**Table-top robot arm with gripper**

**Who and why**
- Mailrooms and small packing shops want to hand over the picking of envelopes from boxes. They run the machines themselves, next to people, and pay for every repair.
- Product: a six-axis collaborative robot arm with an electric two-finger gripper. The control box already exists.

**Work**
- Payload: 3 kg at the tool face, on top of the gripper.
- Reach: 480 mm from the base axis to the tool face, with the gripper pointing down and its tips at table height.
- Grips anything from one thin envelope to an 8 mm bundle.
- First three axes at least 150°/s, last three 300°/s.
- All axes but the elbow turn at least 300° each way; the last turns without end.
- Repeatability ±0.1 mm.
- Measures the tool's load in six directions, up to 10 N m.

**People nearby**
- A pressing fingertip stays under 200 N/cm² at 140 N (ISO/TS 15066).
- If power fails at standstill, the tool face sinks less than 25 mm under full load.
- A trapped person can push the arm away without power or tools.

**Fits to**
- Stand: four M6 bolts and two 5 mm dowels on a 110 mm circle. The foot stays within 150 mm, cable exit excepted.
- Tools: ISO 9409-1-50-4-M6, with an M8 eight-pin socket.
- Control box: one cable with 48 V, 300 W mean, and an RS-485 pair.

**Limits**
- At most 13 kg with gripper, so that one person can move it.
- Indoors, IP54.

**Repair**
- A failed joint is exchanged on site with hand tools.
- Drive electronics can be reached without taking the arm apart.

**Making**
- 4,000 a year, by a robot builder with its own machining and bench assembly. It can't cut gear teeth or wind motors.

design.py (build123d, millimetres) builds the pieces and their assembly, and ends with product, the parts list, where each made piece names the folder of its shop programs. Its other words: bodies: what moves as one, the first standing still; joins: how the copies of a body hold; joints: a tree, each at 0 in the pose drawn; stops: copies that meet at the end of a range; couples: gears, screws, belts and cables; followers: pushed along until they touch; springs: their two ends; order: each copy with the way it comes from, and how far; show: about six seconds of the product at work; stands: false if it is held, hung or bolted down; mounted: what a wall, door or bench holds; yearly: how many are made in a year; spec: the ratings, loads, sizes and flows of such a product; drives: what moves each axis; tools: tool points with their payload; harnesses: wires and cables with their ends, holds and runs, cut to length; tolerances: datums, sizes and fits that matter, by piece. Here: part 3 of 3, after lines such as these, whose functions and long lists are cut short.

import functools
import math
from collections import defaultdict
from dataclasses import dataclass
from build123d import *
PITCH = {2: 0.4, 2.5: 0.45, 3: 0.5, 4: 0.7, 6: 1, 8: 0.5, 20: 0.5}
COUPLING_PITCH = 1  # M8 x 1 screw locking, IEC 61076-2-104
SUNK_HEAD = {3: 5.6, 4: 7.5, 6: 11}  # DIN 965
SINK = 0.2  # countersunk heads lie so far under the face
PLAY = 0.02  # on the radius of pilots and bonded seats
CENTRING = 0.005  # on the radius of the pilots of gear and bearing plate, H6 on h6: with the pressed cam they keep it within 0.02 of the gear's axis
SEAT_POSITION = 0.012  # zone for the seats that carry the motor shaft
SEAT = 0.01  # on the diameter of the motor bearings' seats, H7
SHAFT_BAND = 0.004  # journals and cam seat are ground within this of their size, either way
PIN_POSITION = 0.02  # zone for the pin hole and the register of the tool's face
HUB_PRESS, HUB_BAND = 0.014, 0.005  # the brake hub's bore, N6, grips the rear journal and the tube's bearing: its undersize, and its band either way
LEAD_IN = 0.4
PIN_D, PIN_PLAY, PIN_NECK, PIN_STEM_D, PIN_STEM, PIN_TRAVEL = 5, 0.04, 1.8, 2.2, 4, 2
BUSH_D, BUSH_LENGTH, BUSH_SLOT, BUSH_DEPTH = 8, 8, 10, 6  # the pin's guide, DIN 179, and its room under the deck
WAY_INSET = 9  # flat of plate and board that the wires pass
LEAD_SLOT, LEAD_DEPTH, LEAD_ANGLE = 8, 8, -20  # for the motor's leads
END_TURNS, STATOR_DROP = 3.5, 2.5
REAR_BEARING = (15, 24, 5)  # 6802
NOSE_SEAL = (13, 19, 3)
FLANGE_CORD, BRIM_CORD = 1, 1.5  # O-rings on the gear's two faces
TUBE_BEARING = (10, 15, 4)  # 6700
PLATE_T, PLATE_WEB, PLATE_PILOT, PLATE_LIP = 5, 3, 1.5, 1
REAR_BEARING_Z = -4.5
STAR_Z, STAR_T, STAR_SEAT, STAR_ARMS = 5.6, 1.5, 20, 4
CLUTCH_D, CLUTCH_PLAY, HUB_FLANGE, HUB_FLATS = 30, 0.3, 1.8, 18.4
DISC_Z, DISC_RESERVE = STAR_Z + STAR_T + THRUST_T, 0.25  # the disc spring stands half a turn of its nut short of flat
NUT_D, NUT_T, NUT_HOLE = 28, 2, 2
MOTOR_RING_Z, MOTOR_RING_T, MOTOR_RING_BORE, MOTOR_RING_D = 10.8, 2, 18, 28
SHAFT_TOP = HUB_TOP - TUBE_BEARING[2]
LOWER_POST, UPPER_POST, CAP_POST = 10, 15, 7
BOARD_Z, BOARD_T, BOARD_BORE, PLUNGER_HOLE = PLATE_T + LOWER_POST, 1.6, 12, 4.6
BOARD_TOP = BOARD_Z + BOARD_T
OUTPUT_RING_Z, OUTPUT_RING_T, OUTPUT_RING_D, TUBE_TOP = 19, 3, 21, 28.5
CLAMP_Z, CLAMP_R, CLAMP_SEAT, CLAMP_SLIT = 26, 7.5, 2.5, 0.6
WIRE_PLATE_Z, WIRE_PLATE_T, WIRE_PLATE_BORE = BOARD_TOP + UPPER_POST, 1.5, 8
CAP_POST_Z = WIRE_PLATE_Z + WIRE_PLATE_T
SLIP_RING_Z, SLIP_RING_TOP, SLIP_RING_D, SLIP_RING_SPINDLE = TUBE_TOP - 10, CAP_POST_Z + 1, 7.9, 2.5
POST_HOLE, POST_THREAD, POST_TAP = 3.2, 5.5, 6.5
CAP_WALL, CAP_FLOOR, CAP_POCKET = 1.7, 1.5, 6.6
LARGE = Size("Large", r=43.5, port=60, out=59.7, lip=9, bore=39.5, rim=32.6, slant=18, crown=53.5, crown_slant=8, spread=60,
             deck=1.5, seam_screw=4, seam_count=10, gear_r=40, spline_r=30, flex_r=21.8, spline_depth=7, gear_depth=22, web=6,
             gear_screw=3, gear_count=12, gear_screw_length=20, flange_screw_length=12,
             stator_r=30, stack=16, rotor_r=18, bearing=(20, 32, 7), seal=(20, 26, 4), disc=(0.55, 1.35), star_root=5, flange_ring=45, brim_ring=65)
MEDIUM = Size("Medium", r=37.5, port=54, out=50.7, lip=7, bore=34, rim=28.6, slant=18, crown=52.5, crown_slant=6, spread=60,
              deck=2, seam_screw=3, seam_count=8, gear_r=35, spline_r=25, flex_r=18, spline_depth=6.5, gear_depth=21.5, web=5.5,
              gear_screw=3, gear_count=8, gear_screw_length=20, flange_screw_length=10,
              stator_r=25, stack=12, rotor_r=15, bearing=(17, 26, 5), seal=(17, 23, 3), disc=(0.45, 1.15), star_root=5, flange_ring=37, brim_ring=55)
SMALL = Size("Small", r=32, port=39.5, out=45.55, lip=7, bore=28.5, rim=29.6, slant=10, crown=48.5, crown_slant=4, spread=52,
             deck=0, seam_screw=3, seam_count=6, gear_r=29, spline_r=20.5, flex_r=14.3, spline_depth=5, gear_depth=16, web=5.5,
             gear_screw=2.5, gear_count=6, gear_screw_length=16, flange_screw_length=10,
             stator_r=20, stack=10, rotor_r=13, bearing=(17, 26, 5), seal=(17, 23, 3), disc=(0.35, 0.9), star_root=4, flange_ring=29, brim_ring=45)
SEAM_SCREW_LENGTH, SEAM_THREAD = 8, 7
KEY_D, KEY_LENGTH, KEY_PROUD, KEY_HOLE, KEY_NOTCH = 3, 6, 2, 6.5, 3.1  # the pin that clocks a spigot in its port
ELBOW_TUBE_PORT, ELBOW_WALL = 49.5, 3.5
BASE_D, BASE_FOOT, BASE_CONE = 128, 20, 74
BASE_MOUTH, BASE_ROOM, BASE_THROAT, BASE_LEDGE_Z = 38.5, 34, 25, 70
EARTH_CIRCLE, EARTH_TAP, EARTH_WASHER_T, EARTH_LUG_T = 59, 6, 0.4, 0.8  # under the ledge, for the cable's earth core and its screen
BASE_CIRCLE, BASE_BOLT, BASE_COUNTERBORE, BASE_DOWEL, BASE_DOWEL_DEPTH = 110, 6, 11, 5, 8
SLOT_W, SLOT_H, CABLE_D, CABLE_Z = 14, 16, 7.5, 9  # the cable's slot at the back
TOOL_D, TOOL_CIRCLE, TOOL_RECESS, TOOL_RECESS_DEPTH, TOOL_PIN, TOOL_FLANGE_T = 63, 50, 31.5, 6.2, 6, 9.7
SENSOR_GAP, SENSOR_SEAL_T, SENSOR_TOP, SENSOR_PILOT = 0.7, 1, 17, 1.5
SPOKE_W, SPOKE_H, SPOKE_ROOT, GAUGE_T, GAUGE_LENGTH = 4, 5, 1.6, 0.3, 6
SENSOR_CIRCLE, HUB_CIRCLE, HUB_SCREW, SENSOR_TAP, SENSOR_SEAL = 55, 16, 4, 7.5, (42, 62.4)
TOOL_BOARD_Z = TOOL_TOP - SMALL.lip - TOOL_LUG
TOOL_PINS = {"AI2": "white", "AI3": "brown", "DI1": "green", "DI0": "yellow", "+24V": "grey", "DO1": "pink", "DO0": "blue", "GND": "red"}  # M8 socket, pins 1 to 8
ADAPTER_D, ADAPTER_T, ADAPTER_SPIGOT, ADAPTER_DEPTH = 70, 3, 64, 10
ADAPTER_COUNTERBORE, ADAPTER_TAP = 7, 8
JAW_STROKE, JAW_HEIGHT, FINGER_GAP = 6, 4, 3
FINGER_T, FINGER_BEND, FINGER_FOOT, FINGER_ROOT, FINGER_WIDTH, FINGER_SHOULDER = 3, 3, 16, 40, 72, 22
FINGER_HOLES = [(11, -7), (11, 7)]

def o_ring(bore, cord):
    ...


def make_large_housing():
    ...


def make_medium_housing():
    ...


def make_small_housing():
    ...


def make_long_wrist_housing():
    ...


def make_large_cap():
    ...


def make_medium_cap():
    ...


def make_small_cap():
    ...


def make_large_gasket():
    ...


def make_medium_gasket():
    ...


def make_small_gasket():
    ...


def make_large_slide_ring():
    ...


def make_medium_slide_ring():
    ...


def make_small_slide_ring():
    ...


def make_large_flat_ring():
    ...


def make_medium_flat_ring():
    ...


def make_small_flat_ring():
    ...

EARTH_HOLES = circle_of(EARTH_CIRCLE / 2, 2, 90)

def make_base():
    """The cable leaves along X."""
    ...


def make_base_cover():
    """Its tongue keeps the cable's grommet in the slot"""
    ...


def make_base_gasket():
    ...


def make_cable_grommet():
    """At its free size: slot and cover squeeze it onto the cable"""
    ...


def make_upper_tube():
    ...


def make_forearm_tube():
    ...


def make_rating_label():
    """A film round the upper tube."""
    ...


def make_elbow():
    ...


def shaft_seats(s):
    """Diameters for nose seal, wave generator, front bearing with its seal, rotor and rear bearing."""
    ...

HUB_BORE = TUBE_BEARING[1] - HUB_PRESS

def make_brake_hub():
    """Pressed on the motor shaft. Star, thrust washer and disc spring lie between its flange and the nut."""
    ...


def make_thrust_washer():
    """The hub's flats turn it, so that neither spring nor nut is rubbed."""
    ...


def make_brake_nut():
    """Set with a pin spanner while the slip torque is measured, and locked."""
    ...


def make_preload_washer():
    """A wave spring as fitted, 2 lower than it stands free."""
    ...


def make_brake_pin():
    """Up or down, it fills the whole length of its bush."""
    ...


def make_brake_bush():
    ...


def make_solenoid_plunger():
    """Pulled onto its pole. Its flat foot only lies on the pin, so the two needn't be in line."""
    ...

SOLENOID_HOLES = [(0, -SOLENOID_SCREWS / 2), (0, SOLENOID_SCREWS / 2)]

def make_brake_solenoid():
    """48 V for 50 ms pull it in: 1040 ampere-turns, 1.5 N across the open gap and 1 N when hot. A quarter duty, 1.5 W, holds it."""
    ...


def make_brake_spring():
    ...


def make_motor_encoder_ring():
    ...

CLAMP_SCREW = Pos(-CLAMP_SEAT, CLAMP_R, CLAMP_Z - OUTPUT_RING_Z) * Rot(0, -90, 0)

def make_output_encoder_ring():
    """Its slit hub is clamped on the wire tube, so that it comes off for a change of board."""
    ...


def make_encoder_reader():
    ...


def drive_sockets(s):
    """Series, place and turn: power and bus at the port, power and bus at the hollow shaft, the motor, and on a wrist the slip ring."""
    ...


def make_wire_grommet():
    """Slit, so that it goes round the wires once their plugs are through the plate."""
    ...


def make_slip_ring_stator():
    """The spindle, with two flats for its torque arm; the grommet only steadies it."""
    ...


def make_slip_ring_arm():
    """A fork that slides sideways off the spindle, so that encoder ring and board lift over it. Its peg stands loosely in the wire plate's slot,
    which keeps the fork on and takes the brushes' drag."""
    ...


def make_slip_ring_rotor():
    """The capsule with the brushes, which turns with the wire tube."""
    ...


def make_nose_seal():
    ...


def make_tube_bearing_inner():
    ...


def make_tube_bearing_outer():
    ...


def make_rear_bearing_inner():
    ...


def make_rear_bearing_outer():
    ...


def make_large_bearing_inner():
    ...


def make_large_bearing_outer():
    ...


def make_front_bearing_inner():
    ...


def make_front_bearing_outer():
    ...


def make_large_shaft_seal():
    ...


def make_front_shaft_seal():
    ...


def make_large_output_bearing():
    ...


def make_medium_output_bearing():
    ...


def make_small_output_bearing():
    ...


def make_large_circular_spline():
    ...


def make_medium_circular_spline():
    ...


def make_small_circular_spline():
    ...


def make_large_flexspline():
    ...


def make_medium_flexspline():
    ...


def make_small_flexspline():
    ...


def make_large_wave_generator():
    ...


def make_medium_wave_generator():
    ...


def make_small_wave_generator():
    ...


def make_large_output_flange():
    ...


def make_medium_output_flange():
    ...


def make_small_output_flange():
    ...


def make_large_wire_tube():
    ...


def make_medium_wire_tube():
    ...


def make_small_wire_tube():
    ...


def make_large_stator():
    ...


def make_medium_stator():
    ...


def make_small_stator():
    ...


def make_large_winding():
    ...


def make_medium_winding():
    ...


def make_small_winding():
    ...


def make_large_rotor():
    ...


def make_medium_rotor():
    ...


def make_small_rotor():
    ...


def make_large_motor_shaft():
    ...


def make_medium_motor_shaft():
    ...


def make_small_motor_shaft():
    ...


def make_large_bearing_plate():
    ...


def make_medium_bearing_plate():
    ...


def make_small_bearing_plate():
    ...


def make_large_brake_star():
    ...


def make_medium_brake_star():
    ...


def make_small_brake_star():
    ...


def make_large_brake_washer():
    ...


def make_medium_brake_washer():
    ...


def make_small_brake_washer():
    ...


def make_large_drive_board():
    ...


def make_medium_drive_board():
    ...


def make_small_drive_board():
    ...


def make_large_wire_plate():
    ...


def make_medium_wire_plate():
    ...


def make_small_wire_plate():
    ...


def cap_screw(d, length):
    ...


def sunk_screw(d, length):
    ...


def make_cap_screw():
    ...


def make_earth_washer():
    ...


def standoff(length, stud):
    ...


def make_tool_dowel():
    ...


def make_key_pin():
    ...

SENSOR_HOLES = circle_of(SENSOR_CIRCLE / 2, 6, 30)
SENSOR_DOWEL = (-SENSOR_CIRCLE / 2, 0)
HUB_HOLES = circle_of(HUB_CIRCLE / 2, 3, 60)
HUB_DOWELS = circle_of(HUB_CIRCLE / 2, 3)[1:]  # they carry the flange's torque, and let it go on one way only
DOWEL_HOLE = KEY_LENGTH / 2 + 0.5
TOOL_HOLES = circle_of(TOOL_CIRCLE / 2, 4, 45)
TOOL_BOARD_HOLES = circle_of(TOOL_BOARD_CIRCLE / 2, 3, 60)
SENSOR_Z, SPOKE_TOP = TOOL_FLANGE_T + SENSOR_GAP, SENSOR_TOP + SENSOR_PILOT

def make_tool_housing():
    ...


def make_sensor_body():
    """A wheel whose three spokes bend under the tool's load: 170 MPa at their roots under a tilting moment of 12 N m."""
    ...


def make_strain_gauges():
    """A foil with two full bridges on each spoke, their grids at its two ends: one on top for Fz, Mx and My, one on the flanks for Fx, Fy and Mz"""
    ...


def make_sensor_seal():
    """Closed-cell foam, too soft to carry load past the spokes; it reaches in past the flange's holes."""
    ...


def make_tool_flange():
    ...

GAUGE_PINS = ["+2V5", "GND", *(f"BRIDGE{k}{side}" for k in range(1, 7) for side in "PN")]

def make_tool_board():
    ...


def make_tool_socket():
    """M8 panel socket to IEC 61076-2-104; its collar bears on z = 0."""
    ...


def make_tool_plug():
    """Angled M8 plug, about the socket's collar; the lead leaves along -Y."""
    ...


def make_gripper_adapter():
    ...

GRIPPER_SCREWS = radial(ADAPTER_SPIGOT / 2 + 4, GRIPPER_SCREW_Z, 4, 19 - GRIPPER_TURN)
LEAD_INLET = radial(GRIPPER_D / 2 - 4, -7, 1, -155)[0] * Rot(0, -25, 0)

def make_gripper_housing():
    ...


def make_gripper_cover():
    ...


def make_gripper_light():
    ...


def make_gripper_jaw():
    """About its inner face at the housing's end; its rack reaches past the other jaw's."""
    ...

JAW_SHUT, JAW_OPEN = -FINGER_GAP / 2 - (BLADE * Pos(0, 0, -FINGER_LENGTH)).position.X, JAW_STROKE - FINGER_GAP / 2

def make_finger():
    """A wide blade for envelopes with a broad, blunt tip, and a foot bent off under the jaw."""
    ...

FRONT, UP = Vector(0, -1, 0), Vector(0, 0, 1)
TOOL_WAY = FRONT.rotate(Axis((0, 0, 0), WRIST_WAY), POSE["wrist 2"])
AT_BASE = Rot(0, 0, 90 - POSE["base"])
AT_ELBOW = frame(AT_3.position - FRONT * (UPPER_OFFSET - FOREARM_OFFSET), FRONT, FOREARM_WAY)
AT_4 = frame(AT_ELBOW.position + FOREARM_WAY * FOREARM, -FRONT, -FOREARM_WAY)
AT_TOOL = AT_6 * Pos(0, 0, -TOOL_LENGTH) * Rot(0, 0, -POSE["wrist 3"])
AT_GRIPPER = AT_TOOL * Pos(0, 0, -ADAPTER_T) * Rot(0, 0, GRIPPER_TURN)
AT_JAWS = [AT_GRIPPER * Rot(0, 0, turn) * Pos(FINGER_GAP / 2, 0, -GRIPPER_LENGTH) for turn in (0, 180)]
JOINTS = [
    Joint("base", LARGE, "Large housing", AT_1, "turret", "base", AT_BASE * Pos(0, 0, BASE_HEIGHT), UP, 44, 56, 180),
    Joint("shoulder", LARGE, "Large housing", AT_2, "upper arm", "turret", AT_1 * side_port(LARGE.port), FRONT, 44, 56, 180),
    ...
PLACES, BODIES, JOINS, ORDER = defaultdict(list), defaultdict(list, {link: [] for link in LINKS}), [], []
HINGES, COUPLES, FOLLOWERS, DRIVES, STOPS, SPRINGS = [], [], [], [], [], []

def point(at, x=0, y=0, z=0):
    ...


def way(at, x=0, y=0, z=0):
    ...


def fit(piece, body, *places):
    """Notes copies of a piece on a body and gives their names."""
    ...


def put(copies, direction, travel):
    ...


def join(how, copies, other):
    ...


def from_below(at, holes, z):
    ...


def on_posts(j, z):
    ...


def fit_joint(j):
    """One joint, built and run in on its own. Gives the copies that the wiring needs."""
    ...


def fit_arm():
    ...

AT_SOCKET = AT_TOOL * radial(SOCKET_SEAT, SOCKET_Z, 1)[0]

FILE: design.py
def fit_tool_end():
    outward = way(AT_TOOL, x=1)
    sensor = fit("Sensor body", "tool", AT_TOOL)
    gauges = fit("Strain gauges", "tool", AT_TOOL * Pos(0, 0, SPOKE_TOP))
    rim_pin = fit("Key pin", "tool", AT_TOOL * Pos(*SENSOR_DOWEL, SENSOR_TOP + DOWEL_HOLE - KEY_LENGTH))
    hub_pins = fit("Key pin", "tool", *(AT_TOOL * Pos(x, y, TOOL_FLANGE_T + DOWEL_HOLE - KEY_LENGTH) for x, y in HUB_DOWELS))
    join("glue", gauges, sensor)
    join("press", rim_pin, ["Tool housing-1"])
    join("press", hub_pins, sensor)
    ORDER.extend([
        put(rim_pin, TOOL_WAY, 10),
        put(fit("Tool board", "tool", *from_below(AT_TOOL, [(0, 0)], TOOL_BOARD_Z)), TOOL_WAY, 25),
        put(fit("Tool board screw", "tool", *from_below(AT_TOOL, TOOL_BOARD_HOLES, TOOL_BOARD_Z - BOARD_T)), TOOL_WAY, 30),
        put(fit("Tool socket", "tool", AT_SOCKET), outward, 15),
        {"group": "sensor", "steps": [{"put": sensor}, put(hub_pins, TOOL_WAY, 10), put(gauges, -TOOL_WAY, 10)]},
        put(["@sensor"], TOOL_WAY, 10),
        put(fit("Sensor screw", "tool", *from_below(AT_TOOL, SENSOR_HOLES, SENSOR_Z + 3 + SINK)), TOOL_WAY, 20),
        put(fit("Sensor seal", "tool", AT_TOOL * Pos(0, 0, SENSOR_Z - SENSOR_SEAL_T)), TOOL_WAY, 10),
        put(fit("Tool flange", "tool", AT_TOOL), TOOL_WAY, 10),
        put(fit("Tool flange screw", "tool", *from_below(AT_TOOL, HUB_HOLES, TOOL_RECESS_DEPTH + SINK)), TOOL_WAY, 20),
    ])


def fit_caps():
    for j in JOINTS:
        s, up = j.size, way(j.at, z=1)
        ORDER.append(put([FITTED[j.name]["grommet"]], up, 25))
        ORDER.append(put(fit(f"{s.name} gasket", j.link, j.at * s.rim_plane.location), up, 35))
        ORDER.append(put(fit(f"{s.name} cap", j.link, j.at), up, 35))
        ORDER.append(put(fit("Cap screw", j.link, *on_posts(j, CAP_POST_Z + CAP_POST + CAP_FLOOR)), up, 25))


def fit_gripper():
    jaws = [name for k, at in enumerate(AT_JAWS) for name in fit("Gripper jaw", f"jaw {k + 1}", at)]
    case = fit("Gripper housing", "tool", AT_GRIPPER)
    trim = fit("Gripper light", "tool", AT_GRIPPER) + fit("Gripper cover", "tool", AT_GRIPPER, AT_GRIPPER * Rot(0, 0, 180))
    adapter, pin = fit("Gripper adapter", "tool", AT_TOOL), fit("Tool dowel", "tool", AT_TOOL * Pos(TOOL_CIRCLE / 2, 0, -4))
    join("press", pin, adapter)
    ORDER.append({"group": "adapter", "steps": [{"put": adapter}, put(pin, -TOOL_WAY, 10)]})
    ORDER.append(put(["@adapter"], TOOL_WAY, 15))
    ORDER.append(put(fit("Adapter screw", "tool", *from_below(AT_TOOL, TOOL_HOLES, ADAPTER_COUNTERBORE - ADAPTER_T - ADAPTER_DEPTH)), TOOL_WAY, 25))
    ORDER.append(put(case + trim + jaws, TOOL_WAY, 20))
    for place in GRIPPER_SCREWS:
        ORDER.append(put(fit("Gripper screw", "tool", AT_GRIPPER * place), way(AT_GRIPPER * place, z=1), 25))
    for k, at in enumerate(AT_JAWS):
        jaw = f"jaw {k + 1}"
        ORDER.append(put(fit("Finger", jaw, at * Pos(0, 0, -JAW_HEIGHT)), TOOL_WAY, 80))
        ORDER.append(put(fit("Finger screw", jaw, *from_below(at, FINGER_HOLES, -JAW_HEIGHT - FINGER_T)), TOOL_WAY, 80))
        HINGES.append({"name": jaw, "type": "slide", "on": "tool", "moves": jaw, "at": point(at), "axis": way(at, x=1), "range": [JAW_SHUT, JAW_OPEN]})
    COUPLES.append({"follows": "jaw 2", "drive": "jaw 1", "ratio": 1, "between": jaws[::-1], "unit": True})
    DRIVES.append({"joint": "jaw 1", "by": case + jaws[:1], "rated": 140, "peak": 140, "speed": 30})  # both jaws' force, from a motor inside the housing
    ORDER.append(put(fit("Tool plug", "tool", AT_SOCKET), way(AT_TOOL, x=1), 15))


FITTED = {j.name: fit_joint(j) for j in JOINTS}
fit_arm()
fit_tool_end()
fit_caps()
fit_gripper()

# ================================================================ wiring but for the two cables outside
# Rails: 48 V from the control box runs with the RS-485 pair from board to board: 2 A usual, and the box holds its mean to 6.3 A (300 W).
#   A wrist at its rating takes 2.3 A and the tool 0.4 A. Each drive board makes 12 V (0.2 A: gate driver) and 3.3 V (processors, encoders, bus);
#   the tool board makes 3.3 V, 2.5 V (strain gauges) and, apart from these, 0, 12 or 24 V (0.6 A: M8 socket, gripper).
# Protection: the chain is PTFE wire on 6.5 A contacts, AWG20 (8.8 A) up to wrist 1 and AWG22 (6.6 A) beyond, behind the box's electronic 6.3 A breaker.
#   On each drive board F1 (1.5 A) feeds converter and brake, and on a wrist F2 (1 A) feeds J6 and the slip ring.
#   A diode clamps the rail at 87 V, and all that hangs on it is rated 100 V.
#   Braking energy goes to the absorber in the box; a board that sees over 56 V shorts its motor through the lower MOSFETs.
# Earth: the cable's green-yellow core and its screen each have their own screw in the base.
# Motors: three leads to J5 of their own board, from six MOSFETs with two shunts. Brakes: the solenoid's tabs are soldered to X1, on 48 V.
# Safety: two processors a joint, each with its own read head and transceiver, check each other; either can stop the bridge and drop the brake.
# Encoders: all three read heads are soldered to the board. Force sensor: the gauges' leads go to J3 of the tool board.
# Stop button: on the control box's pendant; the arm slows under power, then the 48 V is cut and the springs put all six brake pins in.
#   If the supply fails at speed, the turning motor feeds its board through the bridge: the board holds the pin down until it has braked to a third of full speed.
# Wire sets come finished and tested, the bus pair twisted from end to end. Their plugs pass the hollow shafts one behind the other, and are fed into
#   each link before its seam is closed. A set is held by the grommet on one side of its joint and by a tie on the other.
#   Where that run is short its wires lie loose, not laid up, and slide in the bell mouth, so that each twists on its own over the whole free length:
#   2020 degrees a metre in the shoulder, where fine-stranded AWG20 bears 2550, and 2340 and 2670 in the wrists, where AWG22 bears 2990.
PLUG_HEIGHT = {"Nano-Fit": 15.5, "GH": 7.3}
PLUGS = {"port": ("J1", "J2"), "shaft": ("J3", "J4")}
SUPPLY = {"base": 6.3, "shoulder": 6.3, "elbow": 6.3, "wrist 1": 6.3, "wrist 2": 5, "wrist 3": 2.7, "tool": 0.4}  # amps into each
LOOSE_SETS = ("shoulder", "wrist 2", "wrist 3")  # their wires take a whole turn each way on a short run
FINE_SUPPLY = ("wrist 2", "wrist 3")  # their wires cross the short shafts of the wrists
MOTOR_LEADS = {LARGE: (20, 4.5), MEDIUM: (22, 2.8), SMALL: (24, 2.3)}
POWER_WIRES, BUS_WIRES = (("+48V", "red"), ("GND", "black")), (("BUS_A", "white"), ("BUS_B", "black"))
TOOL_PLUS = "+48V_TOOL"  # behind F2
MOTOR_LENGTH = 65
BRANCH_LENGTHS = {"port": {LARGE: (52, 42), MEDIUM: (47, 36), SMALL: (40, 30)}, "shaft": dict.fromkeys((LARGE, MEDIUM, SMALL), (39, 46))}  # power, bus
TIE_OFFSET, TIE_HEIGHT = (4.3, -1.5), 8.5


def deck_of(j):
    return j.at * Pos(0, 0, j.size.deck)


def over_plug(j, ref, height, toward=(0, 0), share=0):
    """A place over a plug, moved part of the way toward another place."""
    series, (x, y), _ = drive_sockets(j.size)[ref]
    return point(deck_of(j), x + (toward[0] - x) * share, y + (toward[1] - y) * share, BOARD_TOP + PLUG_HEIGHT[series] + height)


def plug(j, ref, **more):
    return {"board": FITTED[j.name]["board"], "ref": ref, **more}


def harness(name, after, runs, **more):
    return {"name": name, "after": after, "runs": runs, **more}


def motor_leads(j):
    s, deck, (gauge, amps) = j.size, deck_of(j), MOTOR_LEADS[j.size]
    _, (_, y), _ = drive_sockets(s)["J5"]
    slot, beside = deck * Rot(0, 0, LEAD_ANGLE), (s.r - WAY_INSET + 2.8, y)
    coil = {"on": FITTED[j.name]["winding"], "by": "lead", "at": point(slot, s.stator_r - 2, 0, -STATOR_DROP - END_TURNS / 2), "out": way(slot, x=1), "row": way(slot, y=1)}
    places = [point(deck, *beside, PLATE_T), point(deck, *beside, BOARD_TOP + 8), over_plug(j, "J5", 6, beside, 0.5)]
    ends = {"coil": coil, "drive": plug(j, "J5", after=FITTED[j.name]["plate"])}
    return harness(f"{j.name} motor", FITTED[j.name]["winding"], [["coil", MOTOR_LENGTH, *places, "drive"]], ends=ends,
                   wires=[[net, f"coil.{k}", f"drive.{k}", f"AWG{gauge} silicone {colour}", amps] for k, (net, colour) in enumerate(zip("UVW", ("yellow", "blue", "brown")), 1)])

def board_end(j, side, tag):
    """Where a wire set meets a board: its two plugs, the place where it is held and forks, their runs, and the way on out of the joint."""
    s, deck, (power, bus) = j.size, deck_of(j), PLUGS[side]
    keyed = "not needed: like sockets of a board lie in parallel"
    ends = {f"{tag} power": plug(j, power, keyed=keyed, amps=6.5), f"{tag} bus": plug(j, bus, keyed=keyed)}
    if side == "shaft":
        grommet = FITTED[j.name]["grommet"]
        fork = {"by": grommet, "after": grommet, "at": point(deck, z=WIRE_PLATE_Z + WIRE_PLATE_T / 2), "along": way(deck, z=1)}
        arches = [[point(deck, *(Vector(drive_sockets(s)[ref][1]) / 2 + Vector(0, 0, CAP_POST_Z + 9))), over_plug(j, ref, 4)] for ref in PLUGS[side]]
        onward = [point(deck, z=TUBE_TOP), point(j.at, z=s.flange_z)]
    else:
        # Tied to a standoff, the wires cross the board's edge well above the brake's star
        beside = tuple(Vector(s.posts[0]) + Vector(TIE_OFFSET))[:2]
        fork = {"tie": FITTED[j.name]["post"], "at": point(deck, *beside, BOARD_TOP + TIE_HEIGHT), "along": way(deck, z=1)}
        arches = [[point(deck, beside[0] + 3, beside[1] - 3, WIRE_PLATE_Z), over_plug(j, ref, 6, beside, 0.25)] for ref in PLUGS[side]]
        onward = [point(deck, s.r - WAY_INSET + 2, s.r / 2, BOARD_TOP + 2), point(deck, s.r - 4, s.r / 2 - 2, STAR_Z)]
    power_run, bus_run = [[tag, length, *arch, end] for length, arch, end in zip(BRANCH_LENGTHS[side][s], arches, ends)]
    return ends, {tag: fork}, [power_run, {"via": bus_run, "cover": "twisted"}], onward


def four_wires(j, power, bus):
    """Supply and bus into a joint, from the pins given."""
    gauge = 22 if j.name in FINE_SUPPLY else 20
    return ([[net, pin, f"in power.{k}", f"AWG{gauge} PTFE flex {colour}", SUPPLY[j.name]] for k, (pin, (net, colour)) in enumerate(zip(power, POWER_WIRES), 1)]
            + [[net, pin, f"in bus.{k}", f"AWG26 PTFE flex {colour}", 0.05] for k, (pin, (net, colour)) in enumerate(zip(bus, BUS_WIRES), 1)])


def wire_set(first, first_side, second, second_side, length, between=()):
    (ends, holds, runs, leaving), (far_ends, far_holds, far_runs, arriving) = board_end(first, first_side, "out"), board_end(second, second_side, "in")
    trunk = {"via": ["out", length, *leaving, *between, *arriving[::-1], "in"]} | ({} if second.name in LOOSE_SETS else {"cover": "twisted"})
    return harness(f"{second.name} wire set", f"@{second.name} joint", [trunk, *runs, *far_runs],
                   ends=ends | far_ends, holds=holds | far_holds, wires=four_wires(second, ("out power.1", "out power.2"), ("out bus.1", "out bus.2")))


def robot_cable(j):
    """The first stretch of the 6 m to the control box."""
    ends, holds, runs, arriving = board_end(j, "shaft", "in")
    ends |= {"box": {"by": "open", "at": point(AT_BASE, BASE_D / 2 + 35, 0, CABLE_Z), "out": way(AT_BASE, x=-1)},
             "jacket": {"by": "strip", "at": point(AT_BASE, 30, 0, CABLE_Z), "along": way(AT_BASE, x=-1)}}
    holds["grommet"] = {"by": "Cable grommet-1", "at": point(AT_BASE, BASE_D / 2, 0, CABLE_Z), "along": way(AT_BASE, x=-1)}
    runs += [["box", 35, "grommet"], ["grommet", BASE_D / 2 - 30, "jacket"], {"via": ["jacket", 205, point(AT_BASE, 0, 0, 35), *arriving[::-1], "in"], "cover": "twisted"}]
    for lug, screw_copy, hole, side in zip(("earth", "screen"), ("Earth screw-1", "Earth screw-2"), EARTH_HOLES, (1, -1)):
        ends[lug] = {"on": screw_copy, "by": "ring M3", "at": point(AT_BASE, *hole, BASE_LEDGE_Z - EARTH_WASHER_T), "out": way(AT_BASE, y=-side), "row": list(-UP), "after": screw_copy}
        runs.append(["jacket", 90, point(AT_BASE, 10, 8 * side, 20), point(AT_BASE, 0, 11 * side, 55), lug])
    nets = (*POWER_WIRES, *((net, f"{colour} 0.25 mm2") for net, colour in BUS_WIRES), ("PE", "green-yellow"), ("SCREEN", "grey 0.5 mm2"))
    cores = [[net, str(k), str(k), colour, SUPPLY[j.name] if k < 3 else 0.05] for k, (net, colour) in enumerate(nets, 1)]
    wires = four_wires(j, ("jacket.1", "jacket.2"), ("jacket.3", "jacket.4"))
    wires += [["PE", "jacket.5", "earth.1", "0.75 mm2 green-yellow"], ["SCREEN", "jacket.6", "screen.1", "0.5 mm2 grey"]]
    return harness("robot cable", "@base joint", runs, ends=ends, holds=holds, wires=wires,
                   cables=[{"kind": "screened robot cable, 3x0.75 + 2x0.25 twisted pair + 1x0.5 drain wire", "d": CABLE_D, "from": "box", "to": "jacket", "cores": cores}])


def slip_ring_leads(j):
    deck = deck_of(j)
    ends = {"board": plug(j, "J6"), "ring": {"on": "Slip ring stator-1", "by": "lead", "at": point(deck, z=SLIP_RING_TOP), "out": way(deck, z=1), "row": way(deck, x=1)}}
    arch = point(deck, *(Vector(drive_sockets(j.size)["J6"][1]) / 2 + Vector(0, 0, CAP_POST_Z + 9)))
    return harness("slip ring stator", FITTED[j.name]["grommet"], [["ring", 44, arch, over_plug(j, "J6", 4), "board"]], ends=ends,
                   wires=[[TOOL_PLUS if k == 1 else net, f"board.{k}", f"ring.{k}", f"AWG28 PTFE {colour}", SUPPLY["tool"] if k < 3 else 0.05] for k, (net, colour) in enumerate(POWER_WIRES + BUS_WIRES, 1)])


def tool_leads(name, after, unit, at, out, row, ref, length, places, gauge, wires, threaded=True):
    """The leads that a unit comes with, plugged into the tool board."""
    ends = {"unit": {"on": unit, "by": "lead", "at": at, "out": out, "row": row}, "board": {"board": "Tool board-1", "ref": ref, "fitted_in_place": threaded}}
    return harness(name, after, [["unit", length, *places, "board"]], ends=ends,
                   wires=[[net, f"unit.{k}", f"board.{k}", f"AWG{gauge} PTFE {colour}", {"+48V": SUPPLY["tool"], "+24V": 0.6, "GND": 0.6}.get(net, 0.05)]
                          for k, (net, colour) in enumerate(wires, 1)])


def tool_wiring(j):
    def tool(*places):
        return [point(AT_TOOL, *place) for place in places]
    gauge_wires = zip(GAUGE_PINS, ["red", "black", *["green", "white"] * 6])
    lead_ends = {"plug": {"on": "Tool socket-1", "drawn": "Tool plug-1", "by": "M8 8", "at": point(AT_SOCKET, 0, -22, 14), "out": way(AT_SOCKET, y=-1)},
                 "gripper": {"on": "Gripper housing-1", "by": "mould", "at": point(AT_GRIPPER * LEAD_INLET, z=5), "out": way(AT_GRIPPER * LEAD_INLET, z=1)}}
    cores = [[net, str(k), str(k), colour, 0.2] for k, (net, colour) in enumerate(TOOL_PINS.items(), 1)]
    return [
        tool_leads("slip ring rotor", "Tool socket-1", "Slip ring rotor-1", point(deck_of(j), z=SLIP_RING_Z), way(AT_TOOL, z=-1), way(AT_TOOL, x=1), "J1",
                   110, tool((0, 0, 32), (-0.5, -8, 21)), 28, POWER_WIRES + BUS_WIRES),
        tool_leads("tool socket", "Tool socket-1", "Tool socket-1", point(AT_SOCKET, z=-6), way(AT_TOOL, x=-1), way(AT_TOOL, y=1), "J2",
                   50, tool((12, 3, 26), (2, 7, 24), (-8, 2, 21)), 30, TOOL_PINS.items()),
        tool_leads("strain gauges", "Tool socket-1", "Strain gauges-1", point(AT_TOOL, 2, 0, SPOKE_TOP + GAUGE_T), way(AT_TOOL, z=1), way(AT_TOOL, y=1), "J3",
                   62, tool((8, -8, 23), (18, -6, 22), (17, 8, 22), (7, 16, 21)), 32, gauge_wires, threaded=False),
        harness("gripper lead", "Tool plug-1", [["plug", 105, *tool((32, -39, 27), (8, -41, 24), (-8, -52, 16)), "gripper"]], ends=lead_ends,
                cables=[{"kind": "8x0.08 cable", "d": 3.6, "from": "plug", "to": "gripper", "cores": cores}]),
    ]


def wiring():
    base, shoulder, elbow, wrist_1, wrist_2, wrist_3 = JOINTS
    bend = [point(AT_ELBOW, 9, 0, 9), point(AT_ELBOW, ELBOW_TUBE_PORT), point(AT_4, SMALL.port + 10)]
    return [*map(motor_leads, JOINTS), robot_cable(base),
            wire_set(base, "port", shoulder, "shaft", 178),
            wire_set(shoulder, "port", elbow, "port", 245),
            wire_set(elbow, "shaft", wrist_1, "port", 343, bend),
            wire_set(wrist_1, "shaft", wrist_2, "port", 154),
            wire_set(wrist_2, "shaft", wrist_3, "port", 135),
            slip_ring_leads(wrist_3), *tool_wiring(wrist_3)]


HARNESSES = wiring()

# ================================================================ parts list
GREY, BLUE, NAVY = "#6a6b6f paint", "#8fc1dc plastic", "#1b2540 plastic"


def thread(d, start, end, male=False, pitch=None):
    return {"male": male, "d": d, "pitch": pitch or PITCH[d], "from": list(start), "to": list(end)}


def threads_at(places, d, depth):
    return [thread(d, point(place), point(place, z=-depth)) for place in places]


def made(name, material, finish, **more):
    return {name: {"folder": name.lower().replace(" ", "_"), "material": material, "finish": finish, **more}}


def bought(name, what, finish, grams, material="steel", **more):
    return {name: {"bought": what, "finish": finish, "material": material, "grams": grams, **more}}


def bought_sunk_screw(name, d, length):
    return bought(name, f"DIN 965 TX countersunk screw M{d}x{length}, class 8.8", "zinc steel", round(0.008 * d * d * length, 1),
                  threads=[thread(d, (0, 0, (d - SUNK_HEAD[d]) / 2), (0, 0, -length), male=True)])


def bought_standoff(name, length, stud):
    return bought(name, f"hexagon standoff M3x{length}, male and female", "zinc steel", round(0.12 * length, 1),
                  threads=[thread(3, (0, 0, 0), (0, 0, -stud), male=True), thread(3, (0, 0, length), (0, 0, length - POST_THREAD))])


def joint_pieces(s, gear, gear_grams, watts, motor_grams, brake_newtons):
    """The brakes slip at about 90, 45 and 16 N m, and a fifth more with the gear's drag: three times what weight and payload ask of the joint."""
    reducer = f"strain wave reducer size {gear}, ratio 100, hat type with crossed roller bearing, {2 * s.gear_r} across"
    motor = f"frameless three-phase servo motor {2 * s.stator_r} x {s.stack}"
    return {
        **made(f"{s.name} housing", "aluminium A380", GREY),
        **made(f"{s.name} cap", "PP", BLUE),
        **made(f"{s.name} gasket", "foam", "black rubber"),
        **made(f"{s.name} slide ring", "PTFE", "black plastic", flexible=True),
        **made(f"{s.name} flat ring", "rubber NBR", "black rubber"),
        **made(f"{s.name} output flange", "steel C45", "steel"),
        **made(f"{s.name} wire tube", "structural steel S355", "steel"),
        **made(f"{s.name} motor shaft", "alloy steel 42CrMo4", "steel"),
        **made(f"{s.name} bearing plate", "aluminium 6061-T6", "aluminium"),
        **made(f"{s.name} brake star", "stainless spring steel 301", "stainless steel"),
        **made(f"{s.name} drive board", "FR4", "#14306b plastic"),
        **made(f"{s.name} wire plate", "aluminium 5052-H32", "aluminium"),
        **bought(f"{s.name} output bearing", reducer, "steel", gear_grams[0]),
        **bought(f"{s.name} circular spline", reducer, "steel", gear_grams[1], threads=threads_at(from_below(Location(), s.spline_holes, s.spline_z), s.gear_screw, 7)),
        **bought(f"{s.name} flexspline", reducer, "blackened steel", gear_grams[2]),
        **bought(f"{s.name} wave generator", reducer, "steel", gear_grams[3]),
        f"{s.name} flange O-ring": {"bought": f"ORING {s.flange_ring}x{FLANGE_CORD}", "material": "rubber NBR"},
        f"{s.name} brim O-ring": {"bought": f"ORING {s.brim_ring}x{BRIM_CORD}", "material": "rubber NBR"},
        **bought(f"{s.name} stator", f"{motor}, stator 48 V {watts} W", "blackened steel", motor_grams[0]),
        **bought(f"{s.name} winding", f"{motor}, stator 48 V {watts} W", "copper", motor_grams[1], "copper"),
        **bought(f"{s.name} rotor", f"{motor}, magnet rotor", "nickel", motor_grams[2]),
        **bought(f"{s.name} brake washer", f"disc spring washer {CLUTCH_D} x {STAR_SEAT + CLUTCH_PLAY} x {s.disc[0]}, free height {s.disc[1]}, {brake_newtons} N", "steel",
                 round(3 * s.disc[0], 1), "spring steel", flexible=True),
    }


CAP_SCREWS = {"Gear screw": (LARGE.gear_screw, LARGE.gear_screw_length), "Wrist gear screw": (SMALL.gear_screw, SMALL.gear_screw_length),
              **{f"{s.name} flange screw": (s.gear_screw, s.flange_screw_length) for s in (LARGE, MEDIUM, SMALL)},
              "Solenoid screw": (2, 5), "Tool board screw": (2.5, 5), "Sensor screw": (3, 10), "Adapter screw": (6, 12), "Gripper screw": (4, 10),
              "Finger screw": (3, 8), "Earth screw": (3, 6), "Clamp screw": (2, 6)}
SUNK_SCREWS = {"Large seam screw": (LARGE.seam_screw, SEAM_SCREW_LENGTH), "Seam screw": (SMALL.seam_screw, SEAM_SCREW_LENGTH), "Cover screw": (3, 8), "Tool flange screw": (HUB_SCREW, 12)}
STANDOFFS = {"Lower standoff": (LOWER_POST, 10), "Upper standoff": (UPPER_POST, 6), "Cap standoff": (CAP_POST, 6)}
GRIPPER = "two-finger gripper, servo motor 24 V 5 W with rack and pinion, 140 N"
SOLENOID_UNIT = "push solenoid 10 x 11 x 20, 96 ohm, 1.5 W, pulled in by a pulse of 48 V"
TUBE_BEARING_UNIT = "ball bearing 6700 ZZ C3, {} x {} x {}".format(*TUBE_BEARING)
SLIP_RING = f"capsule slip ring {SLIP_RING_D}, 4 ways, 48 V 1.5 A, with slide-on torque arm"

PIECES = {
    **made("Base", "aluminium 6061-T6", "aluminium"),
    **made("Base cover", "aluminium 5052-H32", "aluminium"),
    **made("Base gasket", "foam", "black rubber"),
    **made("Cable grommet", "rubber NBR", "black rubber"),
    **made("Upper tube", "aluminium 6061-T6", "aluminium"),
    **made("Forearm tube", "aluminium 6061-T6", "aluminium"),
    **made("Elbow", "aluminium A380", GREY),
    **made("Long wrist housing", "aluminium A380", GREY),
    **joint_pieces(LARGE, "17, high torque", (198, 195, 46, 61), 200, (215, 34, 76), 240),
    **joint_pieces(MEDIUM, "14, high torque", (172, 135, 39, 39), 100, (111, 22, 37), 120),
    **joint_pieces(SMALL, 11, (85, 67, 26, 17), 100, (52, 10, 17), 43),
    **made("Brake hub", "steel C45", "steel", threads=[thread(STAR_SEAT, (0, 0, MOTOR_RING_Z), (0, 0, DISC_Z), male=True)]),
    **made("Thrust washer", "spring steel", "steel"),
    **made("Brake nut", "free-cutting steel 11SMnPb30", "blackened steel", threads=[thread(STAR_SEAT, (0, 0, 0), (0, 0, NUT_T))]),
    **made("Brake pin", "alloy steel 42CrMo4", "steel"),
    **made("Brake spring", "spring steel", "steel"),
    **made("Tool housing", "aluminium 6061-T6", "aluminium"),
    **made("Tool board", "FR4", "#14306b plastic"),
    **made("Sensor body", "aluminium 7075-T6", "aluminium"),
    **made("Sensor seal", "foam", "light grey rubber"),
    **made("Tool flange", "aluminium 7075-T6", "aluminium"),
    **made("Gripper adapter", "aluminium 6061-T6", "aluminium"),
    **made("Finger", "aluminium 5052-H32", "aluminium"),
    **{f"{place} bearing {part}": {"bought": f"BEARING {number}"} for place, number in (("Large", 6804), ("Front", 6803), ("Rear", 6802)) for part in ("inner", "outer")},
    **{name: bought(name, "shaft seal {} x {} x {} NBR".format(*size), "black rubber", 1, "rubber NBR")[name]
       for name, size in (("Large shaft seal", LARGE.seal), ("Front shaft seal", SMALL.seal), ("Nose seal", NOSE_SEAL))},
    **bought("Tube bearing inner", TUBE_BEARING_UNIT, "steel", 0.7),
    **bought("Tube bearing outer", TUBE_BEARING_UNIT, "steel", 1.2),
    **bought("Preload washer", "wave spring washer for a 24 bearing seat, free height 3.5, 50 N at 1.5", "steel", 0.4, "spring steel", flexible=True),
    **bought("Brake bush", f"DIN 179 A hardened and ground steel bush {PIN_D} x {BUSH_D} x {BUSH_LENGTH}", "steel", 1.9),
    **bought("Earth washer", "DIN 6798 A serrated washer M3", "zinc steel", 0.05, "spring steel"),
    **bought("Brake solenoid", SOLENOID_UNIT, "#2a4fb0 plastic", 11, threads=threads_at(from_below(Location(), SOLENOID_HOLES, 0), 2, 4.5)),
    **bought("Solenoid plunger", SOLENOID_UNIT, "steel", 2),
    **bought("Motor encoder ring", "magnetic encoder ring 18 x 28", "blackened steel", 5),
    **bought("Output encoder ring", "absolute magnetic encoder ring 10 x 21 on a clamping hub", "blackened steel", 8, "aluminium 6061-T6",
             threads=threads_at([CLAMP_SCREW * Pos(0, 0, -CLAMP_SEAT - CLAMP_SLIT / 2)], 2, 5)),
    **bought("Motor encoder reader", "magnetic encoder read head 3.3 V, SPI", "black plastic", 0.2, "FR4"),
    **bought("Output encoder reader", "absolute magnetic encoder read head 3.3 V, SPI", "black plastic", 0.2, "FR4"),
    **bought("Wire grommet", "slit rubber grommet for an 8 hole", "black rubber", 0.3, "rubber"),
    **bought("Slip ring stator", SLIP_RING, "brass", 0.6, "brass"),
    **bought("Slip ring arm", SLIP_RING, "brass", 0.3, "brass"),
    **bought("Slip ring rotor", SLIP_RING, "black plastic", 1, "PC"),
    **bought("Strain gauges", "strain gauge foil, six full bridges of 1000 ohm matched to aluminium, 2.5 V", "#c98a2b plastic", 0.2, "PET"),
    **bought("Rating label", "self-adhesive polyester label", "#d5d8df plastic", 0.9, "PET", flexible=True),
    **bought("Tool socket", "M8 panel socket, 8 pins", "nickel", 5, "brass",
             threads=[thread(8, (0, 0, 0), (0, 0, -6), male=True), thread(8, (0, 0, 2), (0, 0, 8), male=True, pitch=COUPLING_PITCH)]),
    **bought("Tool plug", "M8 angled plug, 8 pins", "#4f8a5a plastic", 6, "TPU", threads=[thread(8, (0, 0, 2.5), (0, 0, 8), pitch=COUPLING_PITCH)]),
    **bought("Gripper housing", GRIPPER, NAVY, 500, "PA6"),
    **bought("Gripper cover", GRIPPER, "#dfe1e4 plastic", 9, "PA6"),
    **bought("Gripper light", GRIPPER, "#6d7386 plastic", 3, "PC"),
    **bought("Gripper jaw", GRIPPER, "steel", 35, threads=threads_at(from_below(Location(), FINGER_HOLES, -JAW_HEIGHT), 3, 6.5)),
    "Key pin": {"bought": f"ISO2338 {KEY_D}x{KEY_LENGTH}"},
    "Tool dowel": {"bought": "ISO2338 6x10"},
    "Cap screw": {"bought": "ISO7045 M3x6"},
    **{name: {"bought": f"ISO4762 M{d}x{length}"} for name, (d, length) in CAP_SCREWS.items()},
    **{name: bought_sunk_screw(name, *size)[name] for name, size in SUNK_SCREWS.items()},
    **{name: bought_standoff(name, *size)[name] for name, size in STANDOFFS.items()},
}


def shaft_tolerances(s):
    """Cam seat, front journal and rear journal."""
    heights = s.cam_top - 1, s.hub_top - 1, s.deck + REAR_BEARING_Z + 1
    _, cam, front, _, rear = shaft_seats(s)
    return {"features": [{"at": [-d / 2, 0, z], "size": [-SHAFT_BAND, SHAFT_BAND]} for d, z in zip((cam, front, rear), heights)]}


def housing_tolerances(s):
    """The seats of bearing plate and front bearing run true to the gear's."""
    return {"features": [{"at": [-s.gear_r, 0, s.floor - 2], "size": "H6"},
                         {"at": [-s.stator_r, 0, s.deck - 1], "size": "H6", "position": SEAT_POSITION},
                         {"at": [-(s.bearing[1] + SEAT) / 2, 0, s.bearing_z + s.bearing[2] / 2], "size": "JS6", "position": SEAT_POSITION}]}


def plate_tolerances(s):
    """The rear bearing's seat runs true to the pilot."""
    pilot = [CENTRING - s.stator_r, 0, (LEAD_IN - PLATE_PILOT) / 2]
    return {"datums": [[-s.stator_r - 1, 0, 0], pilot],
            "features": [{"at": pilot, "size": "js6"},
                         {"at": [-(REAR_BEARING[1] + SEAT) / 2, 0, REAR_BEARING_Z + 1], "size": "JS6", "position": SEAT_POSITION}]}


TOLERANCES = {
    **{j.housing: housing_tolerances(j.size) for j in JOINTS},
    **{f"{s.name} bearing plate": plate_tolerances(s) for s in (LARGE, MEDIUM, SMALL)},
    **{f"{s.name} motor shaft": shaft_tolerances(s) for s in (LARGE, MEDIUM, SMALL)},
    "Brake hub": {"features": [{"at": [HUB_BORE / 2, 0, SHAFT_TOP], "size": [-HUB_BAND, HUB_BAND]}]},
    "Tool flange": {"features": [{"at": [TOOL_RECESS / 2, 0, 2], "size": "H7", "position": PIN_POSITION},
                                 {"at": [TOOL_CIRCLE / 2, 0, 2], "size": "H7", "position": PIN_POSITION}]},
    "Gripper adapter": {"features": [{"at": [TOOL_RECESS / 2 - PLAY, 0, 1], "position": PIN_POSITION},
                                     {"at": [TOOL_CIRCLE / 2, 0, -2], "position": PIN_POSITION}]},
}


def copies(name, piece):
    return [place * piece for place in PLACES[name]]


if __name__ == "__main__":
    assembly = Compound(children=[
        *copies("Large housing", make_large_housing()),  # Large housing
        *copies("Large shaft seal", make_large_shaft_seal()),  # Large shaft seal
        *copies("Large bearing outer", make_large_bearing_outer()),  # Large bearing outer
        *copies("Large bearing inner", make_large_bearing_inner()),  # Large bearing inner
        *copies("Large stator", make_large_stator()),  # Large stator
        *copies("Large winding", make_large_winding()),  # Large winding
        *copies("Large motor shaft", make_large_motor_shaft()),  # Large motor shaft
        *copies("Large rotor", make_large_rotor()),  # Large rotor
        *copies("Tube bearing outer", make_tube_bearing_outer()),  # Tube bearing outer
        *copies("Tube bearing inner", make_tube_bearing_inner()),  # Tube bearing inner
        *copies("Rear bearing outer", make_rear_bearing_outer()),  # Rear bearing outer
        *copies("Rear bearing inner", make_rear_bearing_inner()),  # Rear bearing inner
        *copies("Preload washer", make_preload_washer()),  # Preload washer
        *copies("Large bearing plate", make_large_bearing_plate()),  # Large bearing plate
        *copies("Brake bush", make_brake_bush()),  # Brake bush
        *copies("Lower standoff", standoff(*STANDOFFS["Lower standoff"])),  # Lower standoff
        *copies("Large brim O-ring", o_ring(LARGE.brim_ring, BRIM_CORD)),  # Large brim O-ring
        *copies("Large flange O-ring", o_ring(LARGE.flange_ring, FLANGE_CORD)),  # Large flange O-ring
        *copies("Large output bearing", make_large_output_bearing()),  # Large output bearing
        *copies("Large flexspline", make_large_flexspline()),  # Large flexspline
        *copies("Large wave generator", make_large_wave_generator()),  # Large wave generator
        *copies("Large circular spline", make_large_circular_spline()),  # Large circular spline
        *copies("Gear screw", cap_screw(*CAP_SCREWS["Gear screw"])),  # Gear screw
        *copies("Large output flange", make_large_output_flange()),  # Large output flange
        *copies("Nose seal", make_nose_seal()),  # Nose seal
        *copies("Large wire tube", make_large_wire_tube()),  # Large wire tube
        *copies("Large flange screw", cap_screw(*CAP_SCREWS["Large flange screw"])),  # Large flange screw
        *copies("Key pin", make_key_pin()),  # Key pin
        *copies("Brake hub", make_brake_hub()),  # Brake hub
        *copies("Large brake star", make_large_brake_star()),  # Large brake star
        *copies("Large brake washer", make_large_brake_washer()),  # Large brake washer
        *copies("Thrust washer", make_thrust_washer()),  # Thrust washer
        *copies("Brake nut", make_brake_nut()),  # Brake nut
        *copies("Motor encoder ring", make_motor_encoder_ring()),  # Motor encoder ring
        *copies("Brake spring", make_brake_spring()),  # Brake spring
        *copies("Brake pin", make_brake_pin()),  # Brake pin
        *copies("Solenoid plunger", make_solenoid_plunger()),  # Solenoid plunger
        *copies("Brake solenoid", make_brake_solenoid()),  # Brake solenoid
        *copies("Solenoid screw", cap_screw(*CAP_SCREWS["Solenoid screw"])),  # Solenoid screw
        *copies("Large drive board", make_large_drive_board()),  # Large drive board
        *copies("Motor encoder reader", make_encoder_reader()),  # Motor encoder reader
        *copies("Output encoder reader", make_encoder_reader()),  # Output encoder reader
        *copies("Output encoder ring", make_output_encoder_ring()),  # Output encoder ring
        *copies("Clamp screw", cap_screw(*CAP_SCREWS["Clamp screw"])),  # Clamp screw
        *copies("Upper standoff", standoff(*STANDOFFS["Upper standoff"])),  # Upper standoff
        *copies("Large wire plate", make_large_wire_plate()),  # Large wire plate
        *copies("Cap standoff", standoff(*STANDOFFS["Cap standoff"])),  # Cap standoff
        *copies("Wire grommet", make_wire_grommet()),  # Wire grommet
        *copies("Medium housing", make_medium_housing()),  # Medium housing
        *copies("Front shaft seal", make_front_shaft_seal()),  # Front shaft seal
        *copies("Front bearing outer", make_front_bearing_outer()),  # Front bearing outer
        *copies("Front bearing inner", make_front_bearing_inner()),  # Front bearing inner
        *copies("Medium stator", make_medium_stator()),  # Medium stator
        *copies("Medium winding", make_medium_winding()),  # Medium winding
        *copies("Medium motor shaft", make_medium_motor_shaft()),  # Medium motor shaft
        *copies("Medium rotor", make_medium_rotor()),  # Medium rotor
        *copies("Medium bearing plate", make_medium_bearing_plate()),  # Medium bearing plate
        *copies("Medium brim O-ring", o_ring(MEDIUM.brim_ring, BRIM_CORD)),  # Medium brim O-ring
        *copies("Medium flange O-ring", o_ring(MEDIUM.flange_ring, FLANGE_CORD)),  # Medium flange O-ring
        *copies("Medium output bearing", make_medium_output_bearing()),  # Medium output bearing
        *copies("Medium flexspline", make_medium_flexspline()),  # Medium flexspline
        *copies("Medium wave generator", make_medium_wave_generator()),  # Medium wave generator
        *copies("Medium circular spline", make_medium_circular_spline()),  # Medium circular spline
        *copies("Medium output flange", make_medium_output_flange()),  # Medium output flange
        *copies("Medium wire tube", make_medium_wire_tube()),  # Medium wire tube
        *copies("Medium flange screw", cap_screw(*CAP_SCREWS["Medium flange screw"])),  # Medium flange screw
        *copies("Medium brake star", make_medium_brake_star()),  # Medium brake star
        *copies("Medium brake washer", make_medium_brake_washer()),  # Medium brake washer
        *copies("Medium drive board", make_medium_drive_board()),  # Medium drive board
        *copies("Medium wire plate", make_medium_wire_plate()),  # Medium wire plate
        *copies("Small housing", make_small_housing()),  # Small housing
        *copies("Small stator", make_small_stator()),  # Small stator
        *copies("Small winding", make_small_winding()),  # Small winding
        *copies("Small motor shaft", make_small_motor_shaft()),  # Small motor shaft
        *copies("Small rotor", make_small_rotor()),  # Small rotor
        *copies("Small bearing plate", make_small_bearing_plate()),  # Small bearing plate
        *copies("Small brim O-ring", o_ring(SMALL.brim_ring, BRIM_CORD)),  # Small brim O-ring
        *copies("Small flange O-ring", o_ring(SMALL.flange_ring, FLANGE_CORD)),  # Small flange O-ring
        *copies("Small output bearing", make_small_output_bearing()),  # Small output bearing
        *copies("Small flexspline", make_small_flexspline()),  # Small flexspline
        *copies("Small wave generator", make_small_wave_generator()),  # Small wave generator
        *copies("Small circular spline", make_small_circular_spline()),  # Small circular spline
        *copies("Wrist gear screw", cap_screw(*CAP_SCREWS["Wrist gear screw"])),  # Wrist gear screw
        *copies("Small output flange", make_small_output_flange()),  # Small output flange
        *copies("Small wire tube", make_small_wire_tube()),  # Small wire tube
        *copies("Small flange screw", cap_screw(*CAP_SCREWS["Small flange screw"])),  # Small flange screw
        *copies("Small brake star", make_small_brake_star()),  # Small brake star
        *copies("Small brake washer", make_small_brake_washer()),  # Small brake washer
        *copies("Small drive board", make_small_drive_board()),  # Small drive board
        *copies("Small wire plate", make_small_wire_plate()),  # Small wire plate
        *copies("Long wrist housing", make_long_wrist_housing()),  # Long wrist housing
        *copies("Slip ring stator", make_slip_ring_stator()),  # Slip ring stator
        *copies("Slip ring arm", make_slip_ring_arm()),  # Slip ring arm
        *copies("Slip ring rotor", make_slip_ring_rotor()),  # Slip ring rotor
        *copies("Upper tube", make_upper_tube()),  # Upper tube
        *copies("Rating label", make_rating_label()),  # Rating label
        *copies("Forearm tube", make_forearm_tube()),  # Forearm tube
        *copies("Base", make_base()),  # Base
        *copies("Cable grommet", make_cable_grommet()),  # Cable grommet
        *copies("Large seam screw", sunk_screw(*SUNK_SCREWS["Large seam screw"])),  # Large seam screw
        *copies("Large slide ring", make_large_slide_ring()),  # Large slide ring
        *copies("Large flat ring", make_large_flat_ring()),  # Large flat ring
        *copies("Earth washer", make_earth_washer()),  # Earth washer
        *copies("Earth screw", cap_screw(*CAP_SCREWS["Earth screw"])),  # Earth screw
        *copies("Seam screw", sunk_screw(*SUNK_SCREWS["Seam screw"])),  # Seam screw
        *copies("Medium slide ring", make_medium_slide_ring()),  # Medium slide ring
        *copies("Medium flat ring", make_medium_flat_ring()),  # Medium flat ring
        *copies("Elbow", make_elbow()),  # Elbow
        *copies("Small slide ring", make_small_slide_ring()),  # Small slide ring
        *copies("Small flat ring", make_small_flat_ring()),  # Small flat ring
        *copies("Tool housing", make_tool_housing()),  # Tool housing
        *copies("Base gasket", make_base_gasket()),  # Base gasket
        *copies("Base cover", make_base_cover()),  # Base cover
        *copies("Cover screw", sunk_screw(*SUNK_SCREWS["Cover screw"])),  # Cover screw
        *copies("Sensor body", make_sensor_body()),  # Sensor body
        *copies("Strain gauges", make_strain_gauges()),  # Strain gauges
        *copies("Tool board", make_tool_board()),  # Tool board
        *copies("Tool board screw", cap_screw(*CAP_SCREWS["Tool board screw"])),  # Tool board screw
        *copies("Tool socket", make_tool_socket()),  # Tool socket
        *copies("Sensor screw", cap_screw(*CAP_SCREWS["Sensor screw"])),  # Sensor screw
        *copies("Sensor seal", make_sensor_seal()),  # Sensor seal
        *copies("Tool flange", make_tool_flange()),  # Tool flange
        *copies("Tool flange screw", sunk_screw(*SUNK_SCREWS["Tool flange screw"])),  # Tool flange screw
        *copies("Large gasket", make_large_gasket()),  # Large gasket
        *copies("Large cap", make_large_cap()),  # Large cap
        *copies("Cap screw", make_cap_screw()),  # Cap screw
        *copies("Medium gasket", make_medium_gasket()),  # Medium gasket
        *copies("Medium cap", make_medium_cap()),  # Medium cap
        *copies("Small gasket", make_small_gasket()),  # Small gasket
        *copies("Small cap", make_small_cap()),  # Small cap
        *copies("Gripper jaw", make_gripper_jaw()),  # Gripper jaw
        *copies("Gripper housing", make_gripper_housing()),  # Gripper housing
        *copies("Gripper light", make_gripper_light()),  # Gripper light
        *copies("Gripper cover", make_gripper_cover()),  # Gripper cover

        *copies("Gripper adapter", make_gripper_adapter()),  # Gripper adapter
        *copies("Tool dowel", make_tool_dowel()),  # Tool dowel
        *copies("Adapter screw", cap_screw(*CAP_SCREWS["Adapter screw"])),  # Adapter screw
        *copies("Gripper screw", cap_screw(*CAP_SCREWS["Gripper screw"])),  # Gripper screw
        *copies("Finger", make_finger()),  # Finger
        *copies("Finger screw", cap_screw(*CAP_SCREWS["Finger screw"])),  # Finger screw
        *copies("Tool plug", make_tool_plug()),  # Tool plug
    ])

product = {
    "name": "Six-axis collaborative robot arm with gripper",
    "yearly": 4000,
    "pieces": PIECES,
    "tolerances": TOLERANCES,
    "bodies": BODIES,
    "joins": JOINS,
    "joints": HINGES,
    "couples": COUPLES,
    "followers": FOLLOWERS,
    "stops": STOPS,
    "springs": SPRINGS,
    "drives": DRIVES,
    "tools": [{"on": "Tool flange-1", "at": point(AT_TOOL), "payload_kg": 3}],
    "harnesses": HARNESSES,
    "order": ORDER,
    "show": [
        {"move": {"jaw 1": JAW_OPEN}, "seconds": 0.4},
        {"move": {"jaw 1": JAW_SHUT + 0.1}, "seconds": 0.4},
        {"move": {"shoulder": 20, "elbow": 15, "wrist 1": -35}, "seconds": 1},
        {"move": {"base": -100, "wrist 2": -40, "wrist 3": 180}, "seconds": 1.5},
        {"move": {"shoulder": -15, "elbow": 35, "wrist 1": -43, "wrist 2": -10}, "seconds": 1},
        {"move": {"jaw 1": JAW_OPEN}, "seconds": 0.4},
        {"move": {**{j.name: 0 for j in JOINTS}, "jaw 1": 0}, "seconds": 1.6},
    ],
    "stands": False,
    "mounted": ["Base-1"],  # by four M6 bolts that belong to the stand
    "spec": {"grams": 11200 - 500 + 750, "volts": 48, "watts": 300, "ip": 54,
             "mates": [["Base-1", f"PCD {BASE_CIRCLE}"], ["Tool flange-1", f"PCD {TOOL_CIRCLE}"]]},
}
